Hi, I'd like us to build a small underwater survey vehicle that swims a programmed route by itself, with a stand to keep it in on deck. The buyers are university field stations and water authorities: a small boat, two people and a toolbox. They want water quality, sonar images and photos of the bottom from one trip, and they'll service it themselves. Expect 30 a year.

It carries a water-quality sonde (66 mm flange, 185 mm long from its back face, probes in open flow), a Doppler log head (80 mm across, 35 high), two side-scan arrays (211 x 27 x 17 mm), an acoustic modem, and two cameras (29 mm square, 68 long with lens). The cameras look down, at least 90 mm apart, and must work in the dark. The main computer is a PC/104 card. It dives to 100 m, sealed to IP68, and runs 8 hours on a charge at 1.3 m/s, with 1.8 m/s for getting out of a current. Without the stand, keep it under 40 kg and 2.6 m for carrying and for their van. It works in the sea and in lakes, and they change over without opening it. On deck it may reach 45 °C in the sun. They lift it by davit, so allow a snatch of three times its weight. If something fails it has to come up by itself and be findable. The propeller mustn't be able to start by accident on deck. They fly with it, so no battery over 100 Wh.

Keep the parts we make under 9,000 euros a vehicle, and no tooling that 30 a year can't pay back. We have lathes, mills, saws and a small printing room. Around us are sheet metal, casting, moulding, extrusion, composite winding, grinding, plating, welding and circuit board suppliers.

**Design reasoning**

**What the sea, the davit and the battery ask**

1. **Load cases.** At 100 m the sea presses with 1.0 MPa. On a 147 mm hull that is π × 73.5² × 1.0 = 17 kN on each end. A snatch of three times 34 kg is about 1,000 N, or 577 N in each leg of a two-legged bridle at 30° from the vertical. I also allow a 100 N push on a fin or the mast.

2. **Energy.** Six packs of 95 Wh stay under the 100 Wh limit and give 570 Wh, so 8 hours leaves about 70 W. Computers and instruments take about 23 W of it.

**One slim hull that opens where the instruments are**

3. **A torpedo shape instead of an open frame.** With a drag coefficient of 0.6 on 0.017 m², to cover everything that stands out, drag at 1.3 m/s is 0.5 × 1025 × 1.3² × 0.017 × 0.6 = 9 N, or 12 W of thrust power. A frame of separate housings with 0.06 m² and a coefficient of 1 needs 52 N and 68 W, which is the whole budget.

4. **Diameter 147 mm.** Two layers of 107 mm wide packs lie under a deck with the PC/104 card. This chassis reaches 68.3 mm from the axis at the tray's corners, so the bore is 139 mm.

5. **Sections instead of one long tube.** Doppler log, cameras, batteries and drive each get a section that comes off with hex keys. The price is six sealed joints. Each has a 35 mm spigot, two O-rings, six M4 screws and a dowel that allows one position only. The rings pass the screw holes in a relieved mouth and are not cut.

6. **Room for heat in the joints.** Acetal spigots have 0.2 mm radial play in their bores. Acetal outgrows aluminium by about 87 millionths per kelvin, so a 69.3 mm radius closes the play after 33 K, at 53 °C if it is dry.

**Walls that don't collapse**

7. **Main tube: 6061 aluminium, 4 mm wall.** A long tube collapses at 2E/(1−ν²) × (t/D)³ = 155,000 × (4/143)³ = 3.4 MPa. The same wall in acetal collapses at 0.14 MPa, and a thick acetal wall takes the chassis's room. Wound carbon would be lighter, but it costs more, and the vehicle needs ballast to dive anyway. The price aim decides for aluminium.

8. **Doppler, middle and aft sections: acetal, 18 mm wall.** They don't corrode around their many fittings, and they have depth for flat seats and threaded inserts. The end load bears on about 960 mm² of shoulder at a tube joint, 18 MPa.

9. **Windows: acrylic, 10 mm thick over 45 mm.** Stress is 1.27 × 1.0 × (22.5/10)² = 6.4 MPa. The cameras sit 110 mm apart. The flash is more than a metre aft of them, so that it lights less of the murk in front of the lenses.

**Thrust and steering through five sealed shafts**

10. **One ducted propeller, driven directly.** At 1.8 m/s drag is 17 N, or 30 W of thrust power. The motor gives 0.45 N·m at 2,500 rpm, 118 W, so a propeller efficiency of 26% is enough. With 75 mm pitch the propeller would advance 3.1 m/s without slip, so it needs no reducer.

11. **Shaft.** It is 8 mm stainless steel in two 608 bearings, behind two lip seals with grease between them. The sea pushes it inward with 1.0 × π × 4² = 50 N, and the 55 N design thrust adds to that. The forward bearing takes both, with a static rating above 1 kN, and its cap passes them on to three M2.5 screws, 35 N each.

12. **Four fins with a servo each.** Linked pairs would save two servos, but could not trim roll. The propeller's 0.45 N·m works against a righting moment of only 34 × 9.81 × 0.006 = 2 N·m, if the centre of gravity lies 6 mm low as estimated. That is a heel of 13°.

13. **Fin torque.** A 30 cm² fin at 1.8 m/s lifts about 5 N. With the stock near quarter chord and a 10 mm lever this is 0.05 N·m, against 0.15 rated from a servo with about 300:1 gearing. A 100 N knock at 90 mm radius puts 460 N on the outer bush, 19 MPa.

14. **Crank and fork instead of a rigid coupling.** Each servo's pin runs in a slot of the stock's tiller. Motor and servos slide out forwards as one unit, and the stocks stay in their seals. The 0.06 mm slot clearance at 10 mm costs 0.3° of play.

**Coming up, being found, staying safe on deck**

15. **Slight buoyancy, with no drop weight yet.** The vehicle should float by about 0.3 kg. The mast displaces only about 0.08 litres, so it should come clear with its GPS aerial, radio and light. This holds only while the hull is dry.

16. **Ballast.** About 2.1 kg of brass is fixed inside. Eight steel weights of 0.16 kg slide on a keel track outside. For lakes six come off and two slide aft, with the hull closed.

17. **Arming key.** A magnet in a 90° key works a reed switch through the aluminium tube, so no further hole needs a seal. A spring plunger locks the key at safe and at armed, and its knob has to be pulled first.

18. **Cradle.** Three saddles have a gullet for keel weights and windows. Taking off the nose and its ballast, about 4.8 kg, moves the centre of gravity from 1,214 to about 1,365 mm from the tip. With the Doppler section off too, about 3.2 kg, it lies near 1,470, behind the middle saddle at 1,400, and on two saddles the hull could tip tail down. With camera section, middle section and keel track off as well, it comes to (26.3 × 1,470 − 3.7 × 802 − 1.9 × 1,035 − 1.5 × 1,332) / 19.2, about 1,650 mm. So the third saddle stands under the main tube at 1,750, on a plate with its feet at 1,720, and the runners join all three plates. To reach the packs, the tube stays on its two saddles, and aft section and chassis are drawn out aft onto a bench.

**Cables**

19. Most power runs to port and most signals to starboard. No cable crosses a moving joint, because all motors sit in the hull. Folded looms let the tail stand 140 mm off while it is unplugged.

**Making 30 a year without moulds**

- Hull sections, windows and stern gear: turned, and milled where needed. Seats are flats cut from outside.
- Fins, propeller, duct, mast and key: printed in nylon. The fins keep a 1.2 mm trailing edge.
- Deck, trays, brackets and cradle plates: laser-cut 5052 sheet, bent where needed.
- Rails, keel track, ballast blocks, posts and runners: sawn stock, drilled.
- Fin stocks: strain-hardened 316 bar, turned and ground.
- Bought: motor, servos, packs, instruments, computers, bearings, seals, pad eyes and fasteners.

**Assembly and service**

1. Build the stern gear. Fit bushes, seals, stocks and fins to the tail cone, then stern gear, duct and propeller.
2. Build motor, mount, carrier and servos on the bench, and slide the unit into the tail.
3. Fit instruments, mast and flash to their sections. Build and wire the chassis, and screw it to the aft section.
4. Push on main tube, middle, camera and Doppler sections, then the nose. Plug in the tail and close it last.
5. Fit arming key, keel track, weights and anodes. Test under vacuum, then trim in water.

For service, the tail comes off by six screws. The forward sections come off from the nose aft. The keel track comes off before the middle section, and the main tube's anode screw before tube and aft section part.

**Check against the brief**

The model that follows doesn't yet have what the lines on depth, hours, instruments, heat, surfacing and accidental start ask for. All hold up its release.

- Length: met, 2,295 mm of 2,600, and about 2,510 with the fourth row of packs that the hours ask for.
- Mass: estimated at 34.3 kg, and about 38 with the fourth row, to be weighed.
- 100 m and IP68: not shown for the shaft seals, otherwise to be tested. The tube has a factor of 3.4, but the shaft seals are listed at 10 bar, with no reserve, and common DIN 3760 seals stand only about 0.5 bar. A pressure type with a maker's rating above 10 bar must replace them.
- 8 hours: missed, at 7.3 hours of survey. The packs last 8.1 hours at 70 W, but a tenth is kept for being found. A fourth row of two packs must go in with their chargers, for 760 × 0.9 / 70 = 9.8 hours. It makes the main tube longer by the rows' pitch of 214 mm, which displaces 3.7 kg more and must weigh as much, so trim, snatch and the saddles' places have to be worked out again.
- 1.3 and 1.8 m/s: to be tested.
- Instruments and PC/104 card: met for room. The sonde has 68 × 195 mm in its guard, the Doppler log an 82 mm seat, each array 212 × 28 mm, the card a 133 mm deck, and the cameras are 110 mm apart for the 90 asked. Open flow at the probes is missed: through the guard's 20 mm inlet, water passes them at about 1.3 × 314 / 3,100 = 0.13 m/s, and the four slots lie behind them. The guard must be opened beside the probes, then tested.
- Pictures in the dark: to be tested.
- 45 °C: not shown for wet joints, otherwise to be tested. The heat leaves 0.05 mm of play in the joints, and wet acetal needs to swell by only 0.07%, 0.05 mm, to close it. The spigots must be turned smaller, and the rings' squeeze worked out again. The electronics need a test too.
- Snatch: to be tested. An estimated 63 N·m at the worst joint puts 180 N on a screw.
- Sea and lakes: to be confirmed by trimming.
- Surfacing: to be tested with a dry hull, missed with a leak. There is no drop weight, and 0.3 litres of leakage uses up the buoyancy. Four leak probes give warning. A weight must be added under the centre of gravity, so that the mast stays up, and must drop at a leak or when power or computer fails. Its mass has to be worked out from the water that comes in before the vehicle is up, within the 40 kg; it can't lift a hull that fills. The mast light needs a battery of its own, as it now goes out with the main power.
- Accidental start: not shown. The key is locked at both ends, but toward armed only the plunger holds it: 150 N at 70 mm on its nylon lever puts about 43 MPa on the key's hole, near what printed nylon bears. The hole needs a metal bush, and then a test. What keeps the motor still if reed switch or relay sticks closed has to be worked out too.
- Batteries: met for each pack, 95 Wh. Whether an airline takes eight of them joined in one vehicle is to be cleared.
- Toolbox service: met, the hull opens with two hex keys and a lever, and rests on the cradle with every section ahead of the main tube off.
- Cost: not costed. The parts we make must be priced against the 9,000 euros before release. The aluminium tube, sawn stock and absence of moulds serve it.

design.py (build123d, millimetres) builds the pieces and their assembly, and ends with product, the parts list, where each made piece names the folder of its shop programs. Part 1 of 4:

FILE: design.py
"""Portable survey AUV, 147 mm across, with water-quality nose, Doppler log and stereo cameras, on its deck cradle."""
from collections import namedtuple
from math import acos, asin, atan, atan2, cos, degrees, hypot, pi, radians, sin, sqrt, tan

from build123d import *


# ---------------------------------------------------------------- kinds of sizes
# A point of an outline is (x, y), or (x, y, R) if an arc leads to it; a positive R turns left.
Profile = namedtuple("Profile", "outside inside grooves", defaults=((), ()))  # (radius, along); grooves: root, rim, start, width
Drilling = namedtuple("Drilling", "place d depth thread sink reamed", defaults=(0, 0, False))  # thread: its depth; sink: across
Seat = namedtuple("Seat", "y angle r width length")  # a flat on the hull; angle 0 is up, 90 is port
Insert = namedtuple("Insert", "outside pitch length hole depth")
Card = namedtuple("Card", "x y width length holes sockets", defaults=({},))
Socket = namedtuple("Socket", "plug width height x y facing")  # facing 0 is aft, 90 starboard

PITCH = {2: 0.4, 2.5: 0.45, 3: 0.5, 4: 0.7, 5: 0.8, 6: 1, 11.11: 1.27}
CLEAR = {2: 2.4, 2.5: 2.9, 3: 3.4, 4: 4.5, 5: 5.5}
SUNK = 0.2  # countersunk heads lie this far under the face
SINK = {d: 2.24 * d + 2 * SUNK for d in (3, 4)}
CROSS, DIAGONALS, THIRDS = (0, 90, 180, 270), (45, 135, 225, 315), (0, 120, 240)
SIDES = (-1, 1)
PIN_TIGHT, PIN_FREE = 2.98, 3.05  # reamed holes for 3 mm pins
INSERTS = {3: Insert(5, 0.5, 6, 4.5, 8), 4: Insert(6.5, 0.75, 8, 5.8, 10.5)}  # self-tapping, as Ensat 302, for screws in acetal that are undone at each opening


def radial(y, angle, r):
    """A place at radius r from the hull's axis, with z pointing outward."""
    return Pos(0, y, 0) * Rot(0, angle, 0) * Pos(0, 0, r)


def axial(y, way, angle=0, r=0):
    """A place on a cross face, with z pointing aft (way 1) or forward (way -1)."""
    return radial(y, angle, r) * Rot(-90 * way, 0, 0)


def on_seat(seat, origin=0):
    return radial(seat.y - origin, seat.angle, seat.r)


def insert_hole(place, d=4):
    return Drilling(place, INSERTS[d].hole, INSERTS[d].depth)


def corners(x, y):
    return [(a * x, b * y) for a in SIDES for b in SIDES]


def backward(points):
    """The same outline, run the other way."""
    turns = [(-p[2],) if len(p) > 2 else () for p in points[1:]] + [()]
    return [(*p[:2], *turn) for p, turn in zip(points, turns)][::-1]


# ---------------------------------------------------------------- hull
AXIS_Z, HULL_R = 320, 73.5
Y_CONE, Y_DOPPLER, Y_CAMERA, Y_MIDDLE, Y_MAIN, Y_AFT, Y_TAIL = 245, 410, 635, 970, 1100, 1800, 2040
CONE_L, DOPPLER_L, CAMERA_L = Y_DOPPLER - Y_CONE, Y_CAMERA - Y_DOPPLER, Y_MIDDLE - Y_CAMERA
MIDDLE_L, MAIN_L, AFT_L = Y_MAIN - Y_MIDDLE, Y_AFT - Y_MAIN, Y_TAIL - Y_AFT
TUBE_BORE, END_BORE = 69.5, 63.5  # radii of the seal bores, 139 H8 in metal and 127 H8 in acetal
THICK_BORE, CONE_BORE, CAMERA_BORE = 55.5, 49, 60
SPIGOT_L, SPIGOT_PLAY, EDGE = 35, 0.2, 0.5  # acetal stays free in aluminium up to 53 C
RELIEF, RELIEF_L, RAMP_L = 0.9, 13, 4.5  # the rings pass the screw holes untouched, and then meet an 11 degree ramp
HULL_CORD, GROOVE_W, GROOVE_DEPTH, GROOVES_AT = 3.53, 4.8, 2.8, (20.5, 28.5)  # static piston seals of 50 Shore A
HULL_SCREW_AT, HULL_SCREW_ANGLES = 9, range(30, 360, 60)
# One dowel in each spigot enters a slot in the rim, so that a joint closes in one position only, and no section goes on end for end
CLOCK_ANGLE, CLOCK_AT, CLOCK_D, CLOCK_L, CLOCK_PROUD, CLOCK_SLOT = 105, 3.5, 4, 10, 3, (4.3, 12.4)
# Each hull joint: station, and the way that its spigot points.
TUBE_JOINTS = [(Y_CAMERA, 1), (Y_MIDDLE, -1), (Y_MAIN, 1), (Y_AFT, -1)]
END_JOINTS = [(Y_DOPPLER, 1), (Y_TAIL, -1)]


def spigot(bore, y, way):
    r = bore - SPIGOT_PLAY
    return [(HULL_R, y - way * EDGE), (HULL_R - EDGE, y), (r + RELIEF, y), (r + RELIEF, y + way * (RELIEF_L - EDGE)), (r, y + way * (RELIEF_L + 1)),
            (r, y + way * (SPIGOT_L - 2)), (r - 1, y + way * SPIGOT_L)][::way]


def spigot_grooves(bore, y, way):
    return [(bore - GROOVE_DEPTH, bore, y + way * at - GROOVE_W / 2, GROOVE_W) for at in GROOVES_AT]


def on_spigot(bore, y, angle):
    return radial(y, angle, bore + RELIEF - SPIGOT_PLAY)


def spigot_holes(bore, y, way, metal=False):
    """For the six screws, which are tapped into metal and have inserts in acetal, and for the dowel."""
    screws, dowel = [on_spigot(bore, y + way * HULL_SCREW_AT, a) for a in HULL_SCREW_ANGLES], on_spigot(bore, y + way * CLOCK_AT, CLOCK_ANGLE)
    if metal:
        return [*[Drilling(place, 4, 11.2, 10.2) for place in screws], Drilling(dowel, CLOCK_D - 0.02, CLOCK_L - CLOCK_PROUD + 1, reamed=True)]
    return [*map(insert_hole, screws), Drilling(dowel, CLOCK_D - 0.1, CLOCK_L - CLOCK_PROUD)]


def clock_slot(bore, y):
    return {Seat(y, CLOCK_ANGLE, bore, *CLOCK_SLOT): []}


def rim(y, way):
    return [(HULL_R - EDGE, y), (HULL_R, y + way * EDGE)][::way]


def lead_in(bore, y, way):
    """The 18 degree mouth of a bore that runs from y in that way."""
    return [(bore + 0.8, y), (bore, y + way * 2.5)][::way]


def seal_mouth(bore, y, way):
    """The mouth of a hull joint's bore, relieved to beyond the screw holes."""
    return [(bore + RELIEF + 0.3, y), (bore + RELIEF, y + way), (bore + RELIEF, y + way * RELIEF_L), (bore, y + way * (RELIEF_L + RAMP_L))][::way]


def pry_notches(y, way):
    """Two notches for a lever in the end face that looks that way"""
    return {Seat(y + way * 3, a, TUBE_BORE + RELIEF, 14, 14): [] for a in (0, 180)}


def rim_holes(y, way):
    return [Drilling(radial(y + way * HULL_SCREW_AT, a, HULL_R), CLEAR[4], 11, sink=SINK[4]) for a in HULL_SCREW_ANGLES]


# ---------------------------------------------------------------- seats of the through-hull fittings
PORT_D, PORT_HOLE, PORT_R, PORT_STEM = 11.11, 11.3, 71, 26  # 7/16-20 UNF stem in a plain hole with a spot face
PORT_WASHER_R, PORT_WASHER_T, PORT_NUT_H = 11, 3, 6  # a nut inside draws the fitting onto its seal, whichever way it points
PORT_GRIP = PORT_R - THICK_BORE + PORT_WASHER_T
NECK_D, NECK_L, NECK_ROOT, NECK_SEAL_AT, SMALL_GROOVE_W = 16, 9, 6.4, 5, 2.8
DVL_SEAT, ALTIMETER_SEAT = Seat(490, 180, 65, 82, 82), Seat(558, 180, PORT_R, 36, 36)
MODEM_SEAT, PENETRATOR_SEAT = Seat(465, 0, 69, 51, 51), Seat(545, -60, PORT_R, 24, 24)
DEPTH_SEAT = Seat(520, 90, PORT_R, 24, 24)
WINDOW_R, WINDOW_SPOT = 66, 75
CAMERA_SEATS = [Seat(y, 180, WINDOW_R, WINDOW_SPOT, WINDOW_SPOT) for y in (748, 858)]
LAMP_SEAT = Seat(1900, 180, WINDOW_R, WINDOW_SPOT, WINDOW_SPOT)
MAST_SEAT = Seat(1974, 0, 69.5, 47, 47)
CHARGE_SEAT, VENT_SEAT = Seat(1880, 0, PORT_R, 24, 24), Seat(1922, 0, PORT_R, 24, 24)
RELIEF_VALVE_SEAT = Seat(1945, 90, PORT_R, 24, 24)
# Each aluminium section has an anode on a bare seat; that of the main tube sits on its aft rim, on the wet side of the seals
ANODE_SEATS, ANODE_R, ANODE_H = [Seat(880, 90, 72.5, 21, 21), Seat(2148, 135, 57, 21, 21)], 10, 6
TUBE_ANODE_SEAT = Seat(Y_AFT - ANODE_R - 0.3, 120, 72.7, 23, 23)
# A pad eye at each end of the parallel body, equally far from the centre of gravity, takes a leg of the hoisting bridle
EYE_SEATS, EYE_SCREWS, BRIDLE_LEAN = [Seat(y, 0, 71.5, 21, 46) for y in (595, 1829)], [(0, -14), (0, 14)], 30
EYE_W, EYE_L, EYE_T, RING_WIRE_R, RING_HALF, RING_REACH = 18, 44, 3, 2.5, 15, 35
RING_LIFT = HULL_R + RING_WIRE_R - EYE_SEATS[0].r
SONAR_SEATS = [Seat(1918, a, 71.5, 28, 212) for a in (-120, 120)]
DVL_SCREWS, MODEM_SCREWS = corners(22, 22), [(-18, 0), (18, 0)]
MAST_SCREWS, SONAR_SCREWS, WINDOW_SCREWS = corners(13, 13), [(0, -65), (0, 65)], corners(23.5, 23.5)
WINDOW_CLEAR, WINDOW_D, WINDOW_T, RETAINER_H = 45, 58, 10, 14
WINDOW_GROOVE_D, WINDOW_GROOVE_W, WINDOW_GROOVE_DEPTH = 52, 3, 1.5
LAMP_STEP, LAMP_BORE, LAMP_FLOOR = 6, 41, 5


def seat_screws(seat, origin, spots, d):
    depth, thread = {3: (7.8, 7), 4: (10.5, 9.4)}[d]
    return [Drilling(on_seat(seat, origin) * Pos(x, y), d, depth, thread) for x, y in spots]


def neck_bore(seat, origin):
    return Drilling(on_seat(seat, origin), NECK_D, 19, sink=NECK_D + 1.6, reamed=True)


def port_hole(seat, origin):
    return Drilling(on_seat(seat, origin), PORT_HOLE, 18)


def anode_thread(seat, origin):
    return {seat: [Drilling(on_seat(seat, origin), 3, 6.8, 6)]}


def eye_holes(seat, origin):
    return {seat: [insert_hole(on_seat(seat, origin) * Pos(x, y)) for x, y in EYE_SCREWS]}


# ---------------------------------------------------------------- keel track and sliding ballast
TRACK_ENDS, TRACK_W, TRACK_H, TRACK_LIFT = (975, 1855), 14, 9.5, 1
TRACK_LIP, TRACK_ROOM = 1.8, (7.4, 5)  # for ISO 4032 M4 nuts
TRACK_SCREWS_FORE, TRACK_SCREWS_AFT = (987, 1012), (1817, 1843)
TRACK_FACE = HULL_R + TRACK_LIFT + TRACK_H
TRACK_HALF = [(TRACK_W / 2, 0), (TRACK_W / 2, TRACK_H), (CLEAR[4] / 2, TRACK_H), (CLEAR[4] / 2, TRACK_H - TRACK_LIP),
              (TRACK_ROOM[0] / 2, TRACK_H - TRACK_LIP), (TRACK_ROOM[0] / 2, TRACK_H - TRACK_LIP - TRACK_ROOM[1])]
TRACK = [*TRACK_HALF, *[(-x, z) for x, z in TRACK_HALF[::-1]]]
TRACK_HOLES = [Drilling(radial(y - TRACK_ENDS[0], 0, TRACK_HALF[-1][1]), 4.3, 4) for y in TRACK_SCREWS_FORE + TRACK_SCREWS_AFT]
KEEL_W, KEEL_L, KEEL_T, KEEL_COUNT, KEEL_FIRST, KEEL_PITCH = 40, 50, 10, 8, 1140, 51  # for fresh water, six come off and two slide 420 aft of the centre of gravity
KEEL_HOLES = [Drilling(Pos(0, 0, KEEL_T), CLEAR[4], KEEL_T + 1, sink=SINK[4])]


def track_holes(stations, origin):
    return [insert_hole(radial(y - origin, 180, HULL_R)) for y in stations]


# ---------------------------------------------------------------- nose
GUARD_R, GUARD_BORE, GUARD_NOSE, GUARD_INLET, GUARD_LAP = 41, 34, 28, 10, 20
GUARD_SLOTS = [Seat(182, a, GUARD_BORE - 2, 12, 60) for a in CROSS]
GUARD = Profile([(GUARD_R - GUARD_NOSE, 0), (GUARD_R, GUARD_NOSE, GUARD_NOSE), (GUARD_R, Y_CONE - EDGE), (GUARD_R - EDGE, Y_CONE)],
                [(GUARD_INLET + 1, 0), (GUARD_INLET, 1), (GUARD_INLET, 18), (25, 18), (GUARD_BORE, 30), (GUARD_BORE, Y_CONE - 1), (GUARD_BORE + 1, Y_CONE)])
GUARD_HOLES = [Drilling(radial(Y_CONE - GUARD_LAP / 2, a, GUARD_R), CLEAR[4], 8, sink=SINK[4]) for a in DIAGONALS]

NOSE_ARC, NOSE_STUB, SONDE_SCREW_R, SONDE_FLANGE_T = 600, GUARD_BORE - 0.1, 28, 4
NOSE_FLOOR, NOSE_WEIGHT_L, NOSE_WEIGHT_BORE, NOSE_SCREW_R = 15, 49, 12, 22
NOSE_WEIGHT = Profile([(33.5, 0), (44, 39), (44, NOSE_WEIGHT_L - 1), (43, NOSE_WEIGHT_L)],
                      [(NOSE_WEIGHT_BORE + 1, 0), (NOSE_WEIGHT_BORE, 1), (NOSE_WEIGHT_BORE, NOSE_WEIGHT_L - 1), (NOSE_WEIGHT_BORE + 1, NOSE_WEIGHT_L)])
NOSE_WEIGHT_HOLES = [Drilling(axial(NOSE_WEIGHT_L, 1, a, NOSE_SCREW_R), CLEAR[5], NOSE_WEIGHT_L + 1) for a in THIRDS]
NOSE_CONE = Profile([(NOSE_STUB - 1, -GUARD_LAP), (NOSE_STUB, 1 - GUARD_LAP), (NOSE_STUB, 0), (GUARD_R + 2, 0), (HULL_R, CONE_L - EDGE, NOSE_ARC), *spigot(END_BORE, CONE_L, 1)[1:]],
                    [*lead_in(NECK_D / 2, -GUARD_LAP, 1), (NECK_D / 2, NOSE_FLOOR), (34, NOSE_FLOOR), (CONE_BORE, 70), *lead_in(CONE_BORE, CONE_L + SPIGOT_L, -1)],
                    spigot_grooves(END_BORE, CONE_L, 1))
NOSE_CONE_HOLES = [*spigot_holes(END_BORE, CONE_L, 1),
                   *[Drilling(axial(NOSE_FLOOR, 1, a, NOSE_SCREW_R), 5, 15, 13) for a in THIRDS],
                   *[Drilling(radial(-GUARD_LAP / 2, a, NOSE_STUB), 4, 12.5, 10.5) for a in CROSS],
                   *[Drilling(axial(-GUARD_LAP, -1, a, SONDE_SCREW_R), 3, 10.5, 9) for a in DIAGONALS]]

DOPPLER_SECTION = Profile([*rim(0, 1), *spigot(TUBE_BORE, DOPPLER_L, 1)],
                          [*seal_mouth(END_BORE, 0, 1), (END_BORE, SPIGOT_L + 1), (THICK_BORE, SPIGOT_L + 1), *lead_in(THICK_BORE, DOPPLER_L + SPIGOT_L, -1)],
                          spigot_grooves(TUBE_BORE, DOPPLER_L, 1))
DOPPLER_HOLES = rim_holes(0, 1) + spigot_holes(TUBE_BORE, DOPPLER_L, 1)
DOPPLER_SEATS = {DVL_SEAT: [neck_bore(DVL_SEAT, Y_DOPPLER), *seat_screws(DVL_SEAT, Y_DOPPLER, DVL_SCREWS, 4)],
                 MODEM_SEAT: seat_screws(MODEM_SEAT, Y_DOPPLER, MODEM_SCREWS, 4),
                 **{seat: [port_hole(seat, Y_DOPPLER)] for seat in (ALTIMETER_SEAT, DEPTH_SEAT, PENETRATOR_SEAT)},
                 **pry_notches(Y_DOPPLER, -1), **pry_notches(Y_CAMERA, 1), **eye_holes(EYE_SEATS[0], Y_DOPPLER), **clock_slot(END_BORE, Y_DOPPLER)}

# ---------------------------------------------------------------- parallel body
WINDOW_BELT = (70, 266)  # the thick wall that carries the windows
CAMERA_SECTION = Profile([*rim(0, 1), *rim(CAMERA_L, -1)],
                         [*seal_mouth(TUBE_BORE, 0, 1), (TUBE_BORE, WINDOW_BELT[0] - 6), (CAMERA_BORE, WINDOW_BELT[0]),
                          (CAMERA_BORE, WINDOW_BELT[1]), (TUBE_BORE, WINDOW_BELT[1] + 6), *seal_mouth(TUBE_BORE, CAMERA_L, -1)])
CAMERA_SECTION_HOLES = rim_holes(0, 1) + rim_holes(CAMERA_L, -1)
CAMERA_SECTION_SEATS = {**{seat: seat_screws(seat, Y_CAMERA, WINDOW_SCREWS, 3) for seat in CAMERA_SEATS}, **anode_thread(ANODE_SEATS[0], Y_CAMERA),
                        **clock_slot(TUBE_BORE, Y_CAMERA), **clock_slot(TUBE_BORE, Y_MIDDLE)}

MIDDLE_SECTION = Profile([*spigot(TUBE_BORE, 0, -1), *spigot(TUBE_BORE, MIDDLE_L, 1)],
                         [*lead_in(THICK_BORE, -SPIGOT_L, 1), *lead_in(THICK_BORE, MIDDLE_L + SPIGOT_L, -1)],
                         spigot_grooves(TUBE_BORE, 0, -1) + spigot_grooves(TUBE_BORE, MIDDLE_L, 1))
MIDDLE_HOLES = spigot_holes(TUBE_BORE, 0, -1) + spigot_holes(TUBE_BORE, MIDDLE_L, 1) + track_holes(TRACK_SCREWS_FORE, Y_MIDDLE)
MIDDLE_SEATS = pry_notches(Y_MIDDLE, -1) | pry_notches(Y_MAIN, 1)

MAIN_TUBE = Profile([*rim(0, 1), *rim(MAIN_L, -1)], [*seal_mouth(TUBE_BORE, 0, 1), *seal_mouth(TUBE_BORE, MAIN_L, -1)])
MAIN_TUBE_HOLES = rim_holes(0, 1) + rim_holes(MAIN_L, -1)
MAIN_TUBE_SEATS = {**clock_slot(TUBE_BORE, Y_MAIN), **clock_slot(TUBE_BORE, Y_AFT), TUBE_ANODE_SEAT: [Drilling(on_seat(TUBE_ANODE_SEAT, Y_MAIN), CLEAR[3], 4)]}

CHASSIS_SCREW_R, CHASSIS_SCREW_ANGLES, MOUNT_T = 61, (-150, -30, 30, 150), 6
AFT_RECESS = AFT_L - SPIGOT_L - MOUNT_T - 1
AFT_SECTION = Profile([*spigot(TUBE_BORE, 0, -1), *rim(AFT_L, -1)],
                      [*lead_in(THICK_BORE, -SPIGOT_L, 1), (THICK_BORE, AFT_RECESS), (END_BORE, AFT_RECESS), *seal_mouth(END_BORE, AFT_L, -1)],
                      spigot_grooves(TUBE_BORE, 0, -1))
AFT_HOLES = [*spigot_holes(TUBE_BORE, 0, -1), *rim_holes(AFT_L, -1), *track_holes(TRACK_SCREWS_AFT, Y_AFT),
             insert_hole(on_spigot(TUBE_BORE, TUBE_ANODE_SEAT.y - Y_AFT, TUBE_ANODE_SEAT.angle), 3),
             *[Drilling(axial(-SPIGOT_L, -1, a, CHASSIS_SCREW_R), 4, 15.5, 13.5) for a in CHASSIS_SCREW_ANGLES]]
AFT_SEATS = {MAST_SEAT: [neck_bore(MAST_SEAT, Y_AFT), *seat_screws(MAST_SEAT, Y_AFT, MAST_SCREWS, 3)],
             LAMP_SEAT: seat_screws(LAMP_SEAT, Y_AFT, WINDOW_SCREWS, 3),
             **{seat: [port_hole(seat, Y_AFT)] for seat in (CHARGE_SEAT, VENT_SEAT, RELIEF_VALVE_SEAT)}, **pry_notches(Y_AFT, -1), **pry_notches(Y_TAIL, 1),
             **{seat: [neck_bore(seat, Y_AFT), *seat_screws(seat, Y_AFT, SONAR_SCREWS, 4)] for seat in SONAR_SEATS},
             **eye_holes(EYE_SEATS[1], Y_AFT), **clock_slot(END_BORE, Y_TAIL)}

WINDOW = Profile([(WINDOW_D / 2 - EDGE, 0), (WINDOW_D / 2, EDGE), (WINDOW_D / 2, WINDOW_T - EDGE), (WINDOW_D / 2 - EDGE, WINDOW_T)])
RETAINER_R, RETAINER_BORE = WINDOW_SPOT / 2 - 0.2, WINDOW_D / 2 + 0.15
RETAINER = Profile([(RETAINER_R - EDGE, 0), (RETAINER_R, EDGE), (RETAINER_R, RETAINER_H - 1), (RETAINER_R - 1, RETAINER_H)],
                   [(RETAINER_BORE + EDGE, 0), (RETAINER_BORE, EDGE), (RETAINER_BORE, WINDOW_T), (WINDOW_CLEAR / 2 + 1, WINDOW_T),
                    (WINDOW_CLEAR / 2 + 1, WINDOW_T + 1.5), (WINDOW_CLEAR / 2 + 3.5, RETAINER_H)])
RETAINER_HOLES = [Drilling(Pos(x, y, RETAINER_H), CLEAR[3], RETAINER_H + 1) for x, y in WINDOW_SCREWS]

LAMP_BOARD_D, LAMP_SCREWS, LAMP_SINK_L, BOARD_T = 38, [(-14, 0), (14, 0)], 22, 1.6
LAMP_RIM, LAMP_BODY = WINDOW_CLEAR / 2 - 0.1, LAMP_BORE / 2 - 0.1
LAMP_SINK = Profile([(LAMP_BODY - EDGE, -LAMP_SINK_L), (LAMP_BODY, EDGE - LAMP_SINK_L), (LAMP_BODY, -LAMP_STEP), (LAMP_RIM, -LAMP_STEP), (LAMP_RIM, -0.2)],
                    [(6, -LAMP_SINK_L), (5, 1 - LAMP_SINK_L), (5, -LAMP_FLOOR), (LAMP_BOARD_D / 2 + 0.5, -LAMP_FLOOR), (LAMP_BOARD_D / 2 + 0.5, -0.2)],
                    [(17, LAMP_BODY, z, 2) for z in (-19.5, -15.5)])
LAMP_SINK_HOLES = [Drilling(Pos(x, y, -LAMP_FLOOR), 3, 7.5, 6) for x, y in LAMP_SCREWS]

NECK_R = NECK_D / 2 - 0.04
NECK = [(NECK_R - 0.6, -NECK_L), (NECK_R, 1.2 - NECK_L), (NECK_R, 0)]
NECK_GROOVE = [(NECK_ROOT, NECK_R, -NECK_SEAL_AT - SMALL_GROOVE_W / 2, SMALL_GROOVE_W)]
MAST_H, MAST_BORE, MAST_FLANGE_T, MAST_STUB, AERIAL_L, AERIAL_TAIL = 168, 7, 6, 30, 144, 4.5
BEACON_H, AERIAL_SEALS_AT = 12, (18, 24)
MAST_SECTIONS = [(0, 10, 17), (MAST_H - 30, 10, 14), (MAST_H, 10, 13)]  # height, half thickness, half chord
MAST_FOOT = Profile([*NECK, (23, 0), (23, MAST_FLANGE_T - 1), (22, MAST_FLANGE_T), (MAST_BORE - 0.2, MAST_FLANGE_T), (MAST_BORE - 0.2, MAST_STUB - EDGE), (MAST_BORE - 0.7, MAST_STUB)],
                    [(AERIAL_TAIL, -NECK_L), (AERIAL_TAIL, MAST_STUB - 0.9), (AERIAL_TAIL + EDGE, MAST_STUB)], NECK_GROOVE)
MAST_FOOT_HOLES = [Drilling(Pos(x, y, MAST_FLANGE_T), CLEAR[3], MAST_FLANGE_T + 1) for x, y in MAST_SCREWS]

Y_SWITCH, POST_R, POST_H, LEVER_L, LEVER_T = 1250, 15, 34, 80, 9
KEY_R, KEY_FLOOR, KEY_MAGNET_Z, KEY_PIN_Z, KEY_PIN_R, KEY_THROW, KEY_DOG_H = 10, 2, 7, 14, 7, 90, 5
KEY_DOG_ANGLE = (180 - KEY_THROW) / 2
# An index plunger locks the key at safe and at armed; its knob, which the lever covers at safe, is pulled before the key will turn
LOCK_Z, LOCK_PIN_R, LOCK_STEM_R, LOCK_STROKE, LOCK_R, LOCK_FROM, LOCK_L, LOCK_COLLAR, LOCK_GUIDE = 21.5, 3, 2, 6, 5, KEY_R + 0.4, 15, 2, 7
BASE_W, BASE_L, BASE_T, BAND_W, BAND_T, BAND_PITCH = 40, 96, 3, 12.7, 0.8, 72
HUMP_R, HUMP_Z = 2.7, HULL_R + BASE_T + 3
Y_LANYARD, FOB_AT, FOB_R = Y_SWITCH - BAND_PITCH / 2, (118, 1225), 16


def band_way(grow):
    """The way of a band round the hull and over a hump of the switch base, so far off their faces."""
    a = acos((HULL_R - HUMP_R) / HUMP_Z)
    (x, z), (u, v) = (((r + grow) * sin(a), (r + grow) * cos(a)) for r in (HULL_R, HUMP_R))
    big = HULL_R + grow
    return [(x, z, big), (u, HUMP_Z + v), (-u, HUMP_Z + v, HUMP_R + grow), (-x, z), (0, -big, big)]


# ---------------------------------------------------------------- tail; its sizes run aft from Y_TAIL
OGIVE_R, TAIL_L, FIN_AT, FIN_THROW = 440, 178, 108, 30


def ogive(y):
    return HULL_R - OGIVE_R + sqrt(OGIVE_R ** 2 - y ** 2)


SERVO_BAY, STERN_BORE, STERN_SCREW_R, MOUNT_SCREW_R, DOWEL_ANGLE = 46, 18, 25, 55, 0
FIN_SEATS = [Seat(Y_TAIL + FIN_AT, a, 58, 16, 16) for a in CROSS]
FIN_SEAT_R, BUSH_D, BUSH_L, BUSH_FLANGE_R, BUSH_FLANGE_T = FIN_SEATS[0].r, 8, 4, 5.5, 1
# The cone is aluminium: the motor's 25 W reach the sea through its mount and the spigot, at a rise of some 25 K.
TAIL_RECESSES = [(67, 5, 47), (63, 47, 75), (58, 75, 95)]  # radius, from, to
TAIL_PROBE_R = 59.3  # all five moving seals drain to the first recess, where a probe's electrodes stand 1 mm over the floor
TAIL_CONE = Profile([*spigot(END_BORE, 0, -1), (ogive(TAIL_L), TAIL_L, OGIVE_R)],
                    [*lead_in(CONE_BORE, -SPIGOT_L, 1), (CONE_BORE, TAIL_RECESSES[0][1]), *[(r, y) for r, *ends in TAIL_RECESSES for y in ends], (CONE_BORE, TAIL_RECESSES[-1][2]),
                     (CONE_BORE, 99), (SERVO_BAY, 102), (SERVO_BAY, 118), (38, 152), (STERN_BORE, 152), *lead_in(STERN_BORE, TAIL_L, -1)],
                    spigot_grooves(END_BORE, 0, -1))
TAIL_CONE_HOLES = [*spigot_holes(END_BORE, 0, -1, metal=True),
                   *[Drilling(axial(-SPIGOT_L, -1, a, MOUNT_SCREW_R), 4, 13.5, 11.5) for a in DIAGONALS],
                   Drilling(axial(-SPIGOT_L, -1, DOWEL_ANGLE, MOUNT_SCREW_R), PIN_FREE, 7, reamed=True),
                   *[Drilling(axial(TAIL_L, 1, a, STERN_SCREW_R), 3, 9.5, 8) for a in CROSS]]
TAIL_SEATS = {seat: [Drilling(on_seat(seat, Y_TAIL), BUSH_D, 15, sink=BUSH_D + 1, reamed=True)] for seat in FIN_SEATS} | anode_thread(ANODE_SEATS[1], Y_TAIL)

BUSH_R, BUSH_BORE = BUSH_D / 2 + 0.04, 2.55  # pressing closes the bore to 5.02
FIN_BUSH = Profile([(BUSH_R - 0.3, -BUSH_L), (BUSH_R, EDGE - BUSH_L), (BUSH_R, 0), (BUSH_FLANGE_R, 0), (BUSH_FLANGE_R, BUSH_FLANGE_T)],
                   [(BUSH_BORE, -BUSH_L), (BUSH_BORE, BUSH_FLANGE_T)])
INNER_BUSH_R = sqrt(SERVO_BAY ** 2 - BUSH_FLANGE_R ** 2)
STOCK_SEALS_R = (FIN_SEAT_R - BUSH_L - 3.3, FIN_SEAT_R - BUSH_L - 1.1)
# Stock, coupler, fin and servo are measured from the hull's axis
STOCK_R, STOCK_ENDS, TANG_W, TANG_L, STOCK_FLAT, STOCK_FLAT_FROM, FIN_SCREW_R = 2.475, (41.3, 86), 3, 3.2, 1.5, 72, 79
# The stock is pushed out through its seals, so its tip and the end of its flat are ramps, and the cross hole is countersunk on the round side.
STOCK_RAMP, STOCK_TIP_L = 15, 2
STOCK_SLOPE = tan(radians(STOCK_RAMP))
FIN_STOCK = Profile([(STOCK_R - 0.3, STOCK_ENDS[0]), (STOCK_R, STOCK_ENDS[0] + EDGE), (STOCK_R, STOCK_ENDS[1] - STOCK_TIP_L), (STOCK_R - STOCK_TIP_L * STOCK_SLOPE, STOCK_ENDS[1])])
FIN_STOCK_HOLES = [Drilling(Pos(-STOCK_R, 0, FIN_SCREW_R) * Rot(0, -90, 0), 2.5, 6, 5, sink=3.5)]
FIN_SECTIONS = [(46, -18, 66, 12), (120, -6, 42, 6.5)]  # radius, leading edge, chord, thickness
FIN_ROOT_R, FIN_ROOT_SLOPE, FIN_SCREW_SEAT = 61.5, 14, 3
SERVO_L, SERVO_W, SERVO_FOOT, SERVO_TOP, SERVO_OFFSET, SERVO_HOLE_PITCH, SERVO_LUG_T = 29, 13, 7, 34, -7, 36, 2
SPLINE_TEETH, SPLINE_R, SPLINE_ROOT, SPLINE_TOP = 24, 2.9, 2.6, 38
# The coupler is a crank whose pin runs in the fork of the stock's tiller, at 1:1: the stock's side loads stay in its bushes,
# the two axes needn't be in line, and the flared fork finds the pin from 15 degrees off.
CRANK, LINK_R, LINK_T, FORK_W, FORK_ROOT, FORK_FLARE, FORK_L, FORK_MOUTH = 10, 5, 3, 3.06, 7, 12, 15, 4.4
COUPLER_FROM, TILLER_FROM = SPLINE_TOP - LINK_T, STOCK_ENDS[0] + TANG_L - LINK_T
COUPLER_HOLES = [Drilling(Pos(0, -CRANK, LINK_T), PIN_TIGHT, LINK_T + 1, reamed=True), Drilling(Pos(0, 0, LINK_T), 2 * SPLINE_ROOT, LINK_T + 1)]
TILLER = [(FORK_MOUTH, -FORK_L), (LINK_R, -FORK_L), (LINK_R, 0), (0, LINK_R, LINK_R), (-LINK_R, 0, LINK_R), (-LINK_R, -FORK_L), (-FORK_MOUTH, -FORK_L),
          (-FORK_W / 2, -FORK_FLARE), (FORK_W / 2, -FORK_FLARE)]
TANG_HOLE = (TANG_W + 0.05, 2 * STOCK_R + 0.15, 0.6)  # width, length, corner
SPLINE = [(r * cos(pi * k / SPLINE_TEETH), r * sin(pi * k / SPLINE_TEETH)) for k, r in enumerate([SPLINE_R, SPLINE_ROOT + 0.02] * SPLINE_TEETH)]

# Motor mount and servo carrier
MOUNT_FRONT, MOTOR_FACE, MOUNT_END, CUP_R, MOTOR_R, MOTOR_L = -SPIGOT_L - MOUNT_T, 35, 44, 32.5, 28.5, 75
MOTOR_PILOT, MOTOR_SCREW_R, MOTOR_SHAFT_L, MOTOR_FLAT = 12.5, 19, 25, 3.5
CARRIER_SCREW_R, CARRIER_DOWEL_ANGLE, LEAD_HOLE_R, LEAD_HOLE_TURN = 28, 17, 41, 20
SERVO_LEAD_ANGLES, PROBE_LEAD_ANGLE = [a + LEAD_HOLE_TURN for a in CROSS], 180 - LEAD_HOLE_TURN
SERVO_BOARD_W, SERVO_BOARD_HOLES, SERVO_BOARD_EYE, SERVO_HEADER, PILLAR_L = 70, corners(30, 30), 18, (14, 26), 8
MOTOR_MOUNT = Profile([(61.5, MOUNT_FRONT), (62, MOUNT_FRONT + EDGE), (62, -SPIGOT_L), (CONE_BORE - 0.04, -SPIGOT_L), (CONE_BORE - 0.04, 4.5 - SPIGOT_L),
                       (CONE_BORE - EDGE, 5 - SPIGOT_L), (CUP_R, 5 - SPIGOT_L), (CUP_R, MOUNT_END - EDGE), (CUP_R - EDGE, MOUNT_END)],
                      [(MOTOR_R + 2, MOUNT_FRONT), (MOTOR_R + 1, MOUNT_FRONT + 1), (MOTOR_R + 1, MOTOR_FACE), (MOTOR_PILOT, MOTOR_FACE),
                       (MOTOR_PILOT, MOUNT_END - EDGE), (MOTOR_PILOT + EDGE, MOUNT_END)])
MOTOR_MOUNT_HOLES = [*[Drilling(axial(MOUNT_FRONT, -1, a, MOUNT_SCREW_R), CLEAR[4], MOUNT_T + 1, sink=SINK[4]) for a in DIAGONALS],
                     Drilling(axial(MOUNT_FRONT, -1, DOWEL_ANGLE, MOUNT_SCREW_R), PIN_TIGHT, MOUNT_T + 1, reamed=True),
                     *[Drilling(axial(MOUNT_FRONT, -1, a, LEAD_HOLE_R), 11, 12, sink=12.5) for a in (*SERVO_LEAD_ANGLES, PROBE_LEAD_ANGLE)],
                     *[Drilling(axial(MOUNT_FRONT, -1) * Pos(x, y), 3, 8.5, 7) for x, y in SERVO_BOARD_HOLES],
                     *[Drilling(axial(MOUNT_END, 1, a, MOTOR_SCREW_R), CLEAR[4], 10, sink=SINK[4]) for a in DIAGONALS],
                     *[Drilling(axial(MOUNT_END, 1, a, CARRIER_SCREW_R), 3, 7, 6) for a in CROSS],
                     Drilling(axial(MOUNT_END, 1, CARRIER_DOWEL_ANGLE, CARRIER_SCREW_R), PIN_TIGHT, 6, reamed=True)]
CARRIER_T, CARRIER_R, CARRIER_FLAT, CARRIER_END, CARRIER_BORE = 5, 25, 23, 124, 10
SERVO_POCKET = (SERVO_W + 0.6, SERVO_L + 1, 2.5)  # width, length, corner
SERVO_CARRIER = Profile([(MOTOR_PILOT - EDGE, MOUNT_END - 3), (MOTOR_PILOT - 0.02, MOUNT_END - 2.5), (MOTOR_PILOT - 0.02, MOUNT_END), (CUP_R, MOUNT_END),
                         (CUP_R, MOUNT_END + CARRIER_T - EDGE), (CUP_R - EDGE, MOUNT_END + CARRIER_T), (CARRIER_R, MOUNT_END + CARRIER_T),
                         (CARRIER_R, CARRIER_END - EDGE), (CARRIER_R - EDGE, CARRIER_END)],
                        [(CARRIER_BORE, MOUNT_END - 3), (CARRIER_BORE, CARRIER_END)])
CARRIER_HOLES = [*[Drilling(axial(MOUNT_END, -1, a, CARRIER_SCREW_R), CLEAR[3], CARRIER_T + 1) for a in CROSS],
                 Drilling(axial(MOUNT_END, -1, CARRIER_DOWEL_ANGLE, CARRIER_SCREW_R), PIN_FREE, CARRIER_T + 1, reamed=True)]
SERVO_HOLES = {a: [Drilling(radial(FIN_AT + SERVO_OFFSET + s * SERVO_HOLE_PITCH / 2, a, CARRIER_FLAT), 2, 6.5, 5) for s in SIDES] for a in CROSS}

# Stern gear: two 608 bearings, the forward one fixed, and two 8 x 24 x 7 DIN 3760 lip seals,
# each on a backing ring, with grease packed between them and a hard-chromed track under them
BEARING_R, BEARING_W, SEAL_R, SEAL_W, SHAFT_R = 11, 7, 12, 7, 4
STERN_FRONT, STERN_FLANGE_END, STERN_END, STERN_NOSE, STERN_R = 140, 184, 207, 17, STERN_BORE - 0.03
AFT_BEARING_AT, SEALS_AT, STERN_RINGS_AT, CAP_T, CAP_SCREW_R = 181, (191.5, 200), (162, 169), 3, 14.5
BACKING_T, BACKING_BORE, BACKING_R = 1.5, 8.6, SEAL_R - 0.1
SEAL_LEDGE = SEALS_AT[0] - BACKING_T
STERN_TUBE = Profile([(STERN_R - EDGE, STERN_FRONT), (STERN_R, STERN_FRONT + 1), (STERN_R, TAIL_L), (ogive(TAIL_L), TAIL_L), (ogive(TAIL_L), TAIL_L + EDGE),
                      (ogive(STERN_FLANGE_END), STERN_FLANGE_END), (STERN_NOSE, STERN_FLANGE_END), (STERN_NOSE, STERN_END - EDGE), (STERN_NOSE - EDGE, STERN_END)],
                     [(BEARING_R + 0.3, STERN_FRONT), (BEARING_R, STERN_FRONT + EDGE), (BEARING_R, STERN_FRONT + BEARING_W), (9, STERN_FRONT + BEARING_W),
                      (9, AFT_BEARING_AT - 1), (BEARING_R, AFT_BEARING_AT - 1), (BEARING_R, SEAL_LEDGE), (SEAL_R, SEAL_LEDGE), (SEAL_R, STERN_END - 1), (SEAL_R + 0.4, STERN_END)],
                     [(STERN_BORE - 1.6, STERN_R, y - SMALL_GROOVE_W / 2, SMALL_GROOVE_W) for y in STERN_RINGS_AT])
STERN_TUBE_HOLES = [*[Drilling(axial(STERN_FLANGE_END, 1, a, STERN_SCREW_R), CLEAR[3], 7) for a in CROSS],
                    *[Drilling(axial(STERN_FRONT, -1, a, CAP_SCREW_R), 2.5, 7.5, 6) for a in THIRDS]]
CAP_R, CAP_BORE = STERN_BORE - 0.3, 9
CAP_HOLES = [Drilling(Rot(0, 0, a) * Pos(0, CAP_SCREW_R, CAP_T), CLEAR[2.5], CAP_T + 1) for a in THIRDS]
# The nut clamps its washer on the shaft's shoulder and leaves the hub 0.3 of float; the loose shear pin is shut in by the hub.
SHAFT_ENDS, SHAFT_SHOULDER, DRIVE_PIN_AT, PROP_PIN_AT = (63, 249), 237.3, 73, 214
THREAD_RUNOUT = 1  # the thread runs out under the washer, which is centred by the full diameter
JOURNAL_R, RUNNING_R, CENTRE_R, CENTRE_DEPTH = SHAFT_R + 0.003, SHAFT_R - 0.02, 1.5, 2.6
CHROME_T = 0.02  # the seals' track is ground under by its plating, so that the aft bearing passes over it freely
TRACK_R, TRACK_END = RUNNING_R - CHROME_T, STERN_END + 2
SHAFT = Profile([(RUNNING_R - EDGE, SHAFT_ENDS[0]), (RUNNING_R, SHAFT_ENDS[0] + 1), (RUNNING_R, STERN_FRONT), (JOURNAL_R, STERN_FRONT),
                 (JOURNAL_R, STERN_FRONT + BEARING_W), (5.5, STERN_FRONT + BEARING_W), (5.5, AFT_BEARING_AT), (JOURNAL_R, AFT_BEARING_AT),
                 (JOURNAL_R, AFT_BEARING_AT + BEARING_W), (TRACK_R, AFT_BEARING_AT + BEARING_W), (TRACK_R, TRACK_END), (RUNNING_R, TRACK_END),
                 (RUNNING_R, SHAFT_SHOULDER - 0.8), (RUNNING_R - 0.2, SHAFT_SHOULDER), (3, SHAFT_SHOULDER), (3, SHAFT_ENDS[1] - 0.8), (2.2, SHAFT_ENDS[1])],
                [(CENTRE_R, SHAFT_ENDS[0]), (0, SHAFT_ENDS[0] + CENTRE_DEPTH), (0, SHAFT_ENDS[1] - CENTRE_DEPTH), (CENTRE_R, SHAFT_ENDS[1])],
                [(3, JOURNAL_R, STERN_FRONT - 0.75, 0.75)])
SHAFT_HOLES = [Drilling(radial(y, 0, SHAFT_R), d, 9, reamed=True) for y, d in ((DRIVE_PIN_AT, PIN_TIGHT), (PROP_PIN_AT, PIN_FREE))]
COUPLING_R, COUPLING_ENDS, SET_SCREW_AT, COUPLING_SLOT, SLOT_FLARE = 8.5, (47, 77), 53, (3.5, 7), 3.5
COUPLING_FREE_R, COUPLING_FREE_L = 4.25, 16  # the propeller shaft floats in this bore, and only its pin is driven
COUPLING = Profile([(COUPLING_R - EDGE, COUPLING_ENDS[0]), (COUPLING_R, COUPLING_ENDS[0] + EDGE), (COUPLING_R, COUPLING_ENDS[1] - EDGE), (COUPLING_R - EDGE, COUPLING_ENDS[1])],
                   [(SHAFT_R + EDGE, COUPLING_ENDS[0]), (SHAFT_R, COUPLING_ENDS[0] + EDGE), *[(r, COUPLING_ENDS[1] - COUPLING_FREE_L) for r in (SHAFT_R, COUPLING_FREE_R)],
                    (COUPLING_FREE_R, COUPLING_ENDS[1] - EDGE), (COUPLING_FREE_R + EDGE, COUPLING_ENDS[1])])
COUPLING_HOLES = [Drilling(radial(SET_SCREW_AT, 0, COUPLING_R), 4, 8, 6.5)]

HUB_ENDS, PROP_AT, PROP_R, PROP_PITCH, BLADES = (211, 237), 224, 48, 75, 3
BLADE_SECTIONS = [(9, 20, 5), (24, 31, 4), (37, 36, 3), (49, 28, 2.4)]  # radius, chord, thickness
DUCT_BORE, DUCT_ENDS, COLLAR_END, DUCT_SCREW_SEAT, STRUT_T = PROP_R + 1.5, (205, 255), 210, 191, 4

# ---------------------------------------------------------------- chassis; heights run from the hull's axis
DISC_T, DISC_R, PAYLOAD_DISC_R = 8, TUBE_BORE - 0.4, THICK_BORE - 0.4
BULKHEAD_R = TUBE_BORE - 1  # the aluminium bulkhead carries the chassis while the tube is off, and stays clear of the tube's bore
CHASSIS_PLAY = 2  # the forward disc stays clear of the middle section, so that the tube alone bears the sea's end load
Y_CHASSIS, CHASSIS_L = (Y_MAIN + Y_AFT + CHASSIS_PLAY) / 2, MAIN_L - 2 * SPIGOT_L - 2 * DISC_T - CHASSIS_PLAY
RAIL_W, RAIL_H, RAIL_X, RAIL_Z, RAIL_END_SCREWS = 8, 20, 62, 2, (-6, 6)
DECK_SCREWS_Y, TRAY_SCREWS_Y = (-280, -75, 75, 280), (-119, -95, 95, 119)  # the tray's screws lie between the packs
RAIL_HOLES = [*[Drilling(Pos(0, 0, z) * axial(s * CHASSIS_L / 2, s), 4, 15.5, 13.5) for s in SIDES for z in RAIL_END_SCREWS],
              *[Drilling(radial(y, 0, RAIL_H / 2), 3, 8.5, 7) for y in DECK_SCREWS_Y],
              *[Drilling(radial(y, 90, RAIL_W / 2), CLEAR[3], RAIL_W + 1, sink=SINK[3]) for y in TRAY_SCREWS_Y]]
TAB_SCREWS, PROBE_Z, LIMBER_HOLES = [(-25, 2), (25, 2)], -48, [(-16, -54), (16, -54)]
DISC_WINDOWS, PAYLOAD_DISC_WINDOWS = [(29, 96, 30), (-22, 80, 24)], [(26, 70, 28), (-22, 70, 24)]  # height, width, depth
PAYLOAD_DISC_HOLES = [*[Drilling(Pos(x, z, DISC_T), 4, DISC_T + 3, DISC_T + 1.5) for x, z in TAB_SCREWS],
                      Drilling(Pos(0, PROBE_Z, DISC_T), 3, DISC_T + 3, DISC_T + 1.5)]
RAIL_END_SPOTS = [(s * RAIL_X, RAIL_Z + z) for s in SIDES for z in RAIL_END_SCREWS]
RAIL_END_HOLES = [Drilling(Pos(x, z, DISC_T), CLEAR[4], DISC_T + 1, sink=SINK[4]) for x, z in RAIL_END_SPOTS]
DISC_HOLES = PAYLOAD_DISC_HOLES[:-1] + RAIL_END_HOLES
BULKHEAD_HOLES = [PAYLOAD_DISC_HOLES[-1], *RAIL_END_HOLES, *[Drilling(Pos(x, z, DISC_T), 7, DISC_T + 1) for x, z in LIMBER_HOLES],
                  *[Drilling(Rot(0, 0, a) * Pos(0, CHASSIS_SCREW_R, DISC_T), CLEAR[4], DISC_T + 1) for a in CHASSIS_SCREW_ANGLES]]

PACK_W, PACK_L, PACK_H, PACK_PITCH, PACK_LEAD_X = 107, 167, 22, 214, 26
TRAY_T, TRAY_FLOOR, TRAY_TOP, TRAY_L, BEND_R, CLINCH_HOLE = 1.5, -37, 9, CHASSIS_L - 2, 2, 4.2
TRAY_HALF = RAIL_X - RAIL_W / 2
STRAP_X, STRAP_W, STRAP_T = 42, 12, 1.2
STRAP_SLOTS = [(s * STRAP_X, row * PACK_PITCH + end * (PACK_L / 2 + 1.5)) for row in (-1, 0, 1) for s, end in corners(1, 1)]
STRAP_SLOT = (STRAP_W + 4, 3)
WEIGHT_W, WEIGHT_H, WEIGHT_L, WEIGHT_AT, WEIGHT_SCREW_X = 40, 25, 24, -PACK_PITCH / 2, 12
WEIGHT_SCREWS = [(s * WEIGHT_SCREW_X, WEIGHT_AT) for s in SIDES]
# The bilge probe hangs under the weight, 1 mm over the tube's floor, and its lead rises through the tray.
BILGE_PROBE_AT, BILGE_LEAD_X, BILGE_LEAD_HOLE = WEIGHT_L / 2 - 6.5, -38, 14
WEIGHT_HOLES = [*[Drilling(Pos(s * WEIGHT_SCREW_X, 0, WEIGHT_H / 2), 4, 12, 10) for s in SIDES], Drilling(radial(BILGE_PROBE_AT, 180, WEIGHT_H / 2), 3, 10, 8.5)]

SHEET_T, STANDOFF_L, DECK_W, DECK_Z = 2, 8, 133, RAIL_Z + RAIL_H / 2
LEAD_SLOT, TIE_SLOT, TIE_SPAN = (84, 34), (6, 2.5), 7
POWER_BOARD = Card(0, Y_CHASSIS, 90, 174, [*corners(40.5, 82.5), (-40.5, 0), (40.5, 0)])
PC104_W, PC104_L, PC104_HOLES = 90.17, 95.89, [(5.08, 5.08), (85.09, 5.08), (8.89, 90.81), (82.55, 90.81)]  # the PC/104 standard; holes from the card's corner
MAIN_COMPUTER = Card(0, 1212, PC104_W, PC104_L, [(x - PC104_W / 2, y - PC104_L / 2) for x, y in PC104_HOLES], {
    "power": Socket("JST XH 4", 12.3, 5.7, 26, 48, 0), "aft": Socket("JST GH 7", 10, 4.2, -25, 48, 0), "radio": Socket("JST GH 5", 7.5, 4.2, -45, 28, 90),
    "net": Socket("JST GH 4", 6.2, 4.2, -14, -48, 180), "serial": Socket("JST GH 3", 5, 4.2, -28, -48, 180)})
SONAR_CARD = Card(0, 1606, 70, 44, corners(31, 18), {
    "link": Socket("JST GH 4", 6.2, 4.2, -35, 0, 90), "starboard": Socket("JST GH 2", 3.7, 4.2, -7, 22, 0), "port": Socket("JST GH 3", 5, 4.2, 3, 22, 0)})
MOTOR_CONTROLLER = Card(24, 1680, 40, 50, [(-16, -21), (16, 21), (16, -21), (-16, 21)], {
    "supply": Socket("XT30", 10.2, 5.2, 5, -25, 180), "link": Socket("JST GH 3", 5, 4.2, -7, -25, 180),
    "phases": Socket("MR30", 11.7, 5.5, 5, 25, 0), "hall": Socket("JST GH 5", 7.5, 4.2, -7.5, 25, 0)})
RADIO_CARD = Card(-26, 1668, 34, 46, [(-13, -19), (13, -19), (0, 8)], {
    "link": Socket("JST GH 4", 6.2, 4.2, -17, -4, 90), "net": Socket("JST GH 5", 7.5, 4.2, -17, 8, 90),
    "gps": Socket("SMA", 6.35, 8, -7, 25, 0), "wlan": Socket("SMA", 6.35, 8, 8, 25, 0)})
DECK_CARDS = [POWER_BOARD, MAIN_COMPUTER, SONAR_CARD, MOTOR_CONTROLLER, RADIO_CARD]
LANE_X, LINK_X, LINK_TAPES = 52, 62, (1290, 1420, 1550, 1630)
DECK_TIES = {**{f"p{k}": (LANE_X, y) for k, y in enumerate((1170, 1315, 1380, 1560, 1700))},  # power runs to port, signals to starboard
             **{f"s{k}": (-LANE_X, y) for k, y in enumerate((1315, 1440, 1560, 1625, 1700), 1)},
             "drive": (22, 1745), "gps": (-30, 1745), "wlan": (-16, 1745), "starboard": (-2, 1745), "port": (4, 1725)}

REED_Z, REED_W, REED_BACK, REED_FOOT, REED_NOSE = 57, 26, 30, 24, 16  # the bracket's sizes run from Y_SWITCH
REED_SCREWS, REED_FOOT_SCREWS = [(7, -8), (7, 8)], [(-7, REED_BACK + 15), (7, REED_BACK + 15)]

PAYLOAD_FRONT, PAYLOAD_BACK, PAYLOAD_Z, PAYLOAD_HALF, PAYLOAD_LIP = 600, Y_MAIN + SPIGOT_L + CHASSIS_PLAY, -12, 48, 14
TAB_W, TAB_TOP, TAB_RELIEF = 70, 11, 7
PAYLOAD_BOARD = Card(0, 659, 72, 100, corners(31.5, 45.5))
COMPASS = Card(-3, 803, 26, 30, [(-9, 11), (9, -11)], {"link": Socket("JST GH 4", 6.2, 4.2, -13, -4, 90)})
MODEM_CARD = Card(0, 918, 44, 64, corners(18, 28), {"link": Socket("JST PH 6", 13.8, 4.5, -22, 0, 90)})
NETWORK_SWITCH = Card(0, 975, 42, 34, [(-17, -13), (17, 13), (17, -13)], {
    "main": Socket("JST GH 6", 8.7, 4.2, -21, 4, 90), "payload": Socket("JST GH 4", 6.2, 4.2, -4, 17, 0)})
PAYLOAD_COMPUTER = Card(0, 1072, 72, 100, corners(32, 46), {  # 72 x 100 as Pico-ITX, but with its holes in the corners
    "power": Socket("JST XH 3", 9.8, 5.7, 21, -50, 180), "net": Socket("JST GH 4", 6.2, 4.2, -22, -50, 180),
    "fore": Socket("JST GH 5", 7.5, 4.2, -6, -22, 180), "aft": Socket("JST GH 5", 7.5, 4.2, 7, -22, 180)})
PAYLOAD_CARDS = [PAYLOAD_BOARD, COMPASS, MODEM_CARD, NETWORK_SWITCH, PAYLOAD_COMPUTER]
PAYLOAD_LANE_X = 35
PAYLOAD_TIES = {f"{lane}{k}": (s * PAYLOAD_LANE_X, y) for lane, s in zip("rq", SIDES) for k, y in enumerate((765, 875, 1010), 1)}
CAMERA_W, CAMERA_H, LENS_D, LENS_L, LENS_HOLE = 29, 30, 30, 38, 32
CAMERA_Z, CAMERA_SCREWS = PAYLOAD_Z + 1, [(-10, 14), (10, 14)]
Y_BRACKET, BASELINE = (CAMERA_SEATS[0].y + CAMERA_SEATS[1].y) / 2, CAMERA_SEATS[1].y - CAMERA_SEATS[0].y
BRACKET_L, BRACKET_H, BRACKET_TOE, BRACKET_SCREWS = BASELINE + 32, 24, 30, [(25, -20), (25, 20)]
DRYER_SPOTS = [(0, 803), (0, 1006)]  # under the payload tray


def card_holes(cards):
    return [(card.x + x, card.y + y) for card in cards for x, y in card.holes]


def tie_slots(ties):
    return [(x + s * TIE_SPAN / 2, y) for x, y in ties.values() for s in SIDES]


DECK_CLINCHES = [(x, Y_SWITCH + y) for x, y in REED_FOOT_SCREWS]
PAYLOAD_CLINCHES = [(x, Y_BRACKET + y) for x, y in BRACKET_SCREWS]

# ---------------------------------------------------------------- cradle; a support is measured from the outer face of its posts
Y_SUPPORTS, POST_X, POST_W, POST_ENDS = (815, 1390, 1740), 76, 16, (41, 278)
FOOT_D, FOOT_H, PLATE_T, PLATE_BEND, PLATE_FOOT = 20, 10, 4, 5, 85
PLATE_HALF, PLATE_EAR, PLATE_SHOULDER, PLATE_ARCH = 132, 32, 100, 110
PLATE_EDGE = POST_X + POST_W / 2
PLATE_TOP = [(PLATE_HALF, PLATE_EAR), (PLATE_EDGE, PLATE_EAR + 22), (PLATE_EDGE, PLATE_SHOULDER), (-PLATE_EDGE, PLATE_SHOULDER, PLATE_ARCH),
             (-PLATE_EDGE, PLATE_EAR + 22), (-PLATE_HALF, PLATE_EAR)]
PLATE_SCREWS_Z, SADDLE_SCREWS_Z, RUNNER_BOLTS_Y, FEET = (54, 90), (246, 266), (38, 70), [(s * (PLATE_HALF - 13), 20) for s in SIDES]
DECK_BOLTS, DECK_BOLT_HOLE = [(s * (PLATE_HALF - 17), 60) for s in SIDES], 11  # for M10 bolts or lashings at sea
# The runners pass through the middle plate to the aft one, which carries the hull with all sections ahead of the main tube taken off
RUNNER_X, RUNNER_W, RUNNER_WALL, RUNNER_ENDS = 86, 25, 2, (Y_SUPPORTS[0] + 10, Y_SUPPORTS[-1] - 10)
RUNNER_L = RUNNER_ENDS[1] - RUNNER_ENDS[0]
RUNNER_WINDOW_W, RUNNER_WINDOW_TOP, RUNNER_WINDOW_TOE = RUNNER_W + 1, FOOT_H + PLATE_T + RUNNER_W + 0.5, PLATE_BEND + 4
RUNNER_HOLES = [Drilling(radial(support - s * y - RUNNER_ENDS[0], 0, RUNNER_W / 2), d, depth) for s, support in zip((-1, 1, 1), Y_SUPPORTS) for y in RUNNER_BOLTS_Y
                for d, depth in ((CLEAR[5], RUNNER_W + 1), (10, RUNNER_WALL + 2))]  # the head passes the upper wall and clamps the lower
POST_HOLES = [Drilling(Pos(0, 0, z) * axial(-POST_W / 2, -1), 5, POST_W + 3, POST_W + 2) for z in PLATE_SCREWS_Z + SADDLE_SCREWS_Z]
SADDLE_T, SADDLE_CORNER, SADDLE_TOP, SADDLE_HIP, SADDLE_BELLY = 25, 8, -42, -80, 130
PAD_T, PAD_ANGLE, PAD_TURN, WEBBING_T, CORD_D = 3, 19, 47, 1.5, 6
GULLET_HALF, GULLET_FLOOR, GULLET_CORNER = 46, -97, 20  # windows and keel weights pass between the pads, wherever the vehicle is laid
SADDLE_HOLES = [(s * POST_X, z - AXIS_Z) for s in SIDES for z in SADDLE_SCREWS_Z]


def saddle_flank(grow=0):
    """Down the saddle's left side, under its belly and up its right side."""
    x, r = PLATE_EDGE - SADDLE_CORNER, SADDLE_CORNER + grow
    lean = asin(x / (SADDLE_BELLY - SADDLE_CORNER))
    hip_x, hip_y, top = x + r * sin(lean), SADDLE_HIP - r * cos(lean), SADDLE_TOP - SADDLE_CORNER
    return [(-x - r, top, r), (-x - r, SADDLE_HIP), (-hip_x, hip_y, r), (hip_x, hip_y, SADDLE_BELLY + grow), (x + r, SADDLE_HIP, r), (x + r, top)]


def lashing(grow):
    """The way of a strap round saddle and hull, so far off their faces."""
    x, y, r, big = PLATE_EDGE - SADDLE_CORNER, SADDLE_TOP - SADDLE_CORNER, SADDLE_CORNER + grow, HULL_R + grow
    a = atan2(y, x) + acos((big - r) / hypot(x, y))
    low, high = (x + r * cos(a), y + r * sin(a)), (big * cos(a), big * sin(a))
    return [(-low[0], low[1]), *saddle_flank(grow), (*low, r), high, (-high[0], high[1], big)]


BED_R = HULL_R + PAD_T
BED_X = sqrt(BED_R ** 2 - SADDLE_TOP ** 2)
GULLET_TOP = -sqrt(BED_R ** 2 - GULLET_HALF ** 2)
GULLET = [(GULLET_HALF, GULLET_TOP, -BED_R), (GULLET_HALF, GULLET_FLOOR + GULLET_CORNER), (GULLET_HALF - GULLET_CORNER, GULLET_FLOOR, -GULLET_CORNER),
          (GULLET_CORNER - GULLET_HALF, GULLET_FLOOR), (-GULLET_HALF, GULLET_FLOOR + GULLET_CORNER, -GULLET_CORNER), (-GULLET_HALF, GULLET_TOP)]
SADDLE = [(SADDLE_CORNER - PLATE_EDGE, SADDLE_TOP), *saddle_flank(), (PLATE_EDGE - SADDLE_CORNER, SADDLE_TOP, SADDLE_CORNER), (BED_X, SADDLE_TOP),
          *GULLET, (-BED_X, SADDLE_TOP, -BED_R)]
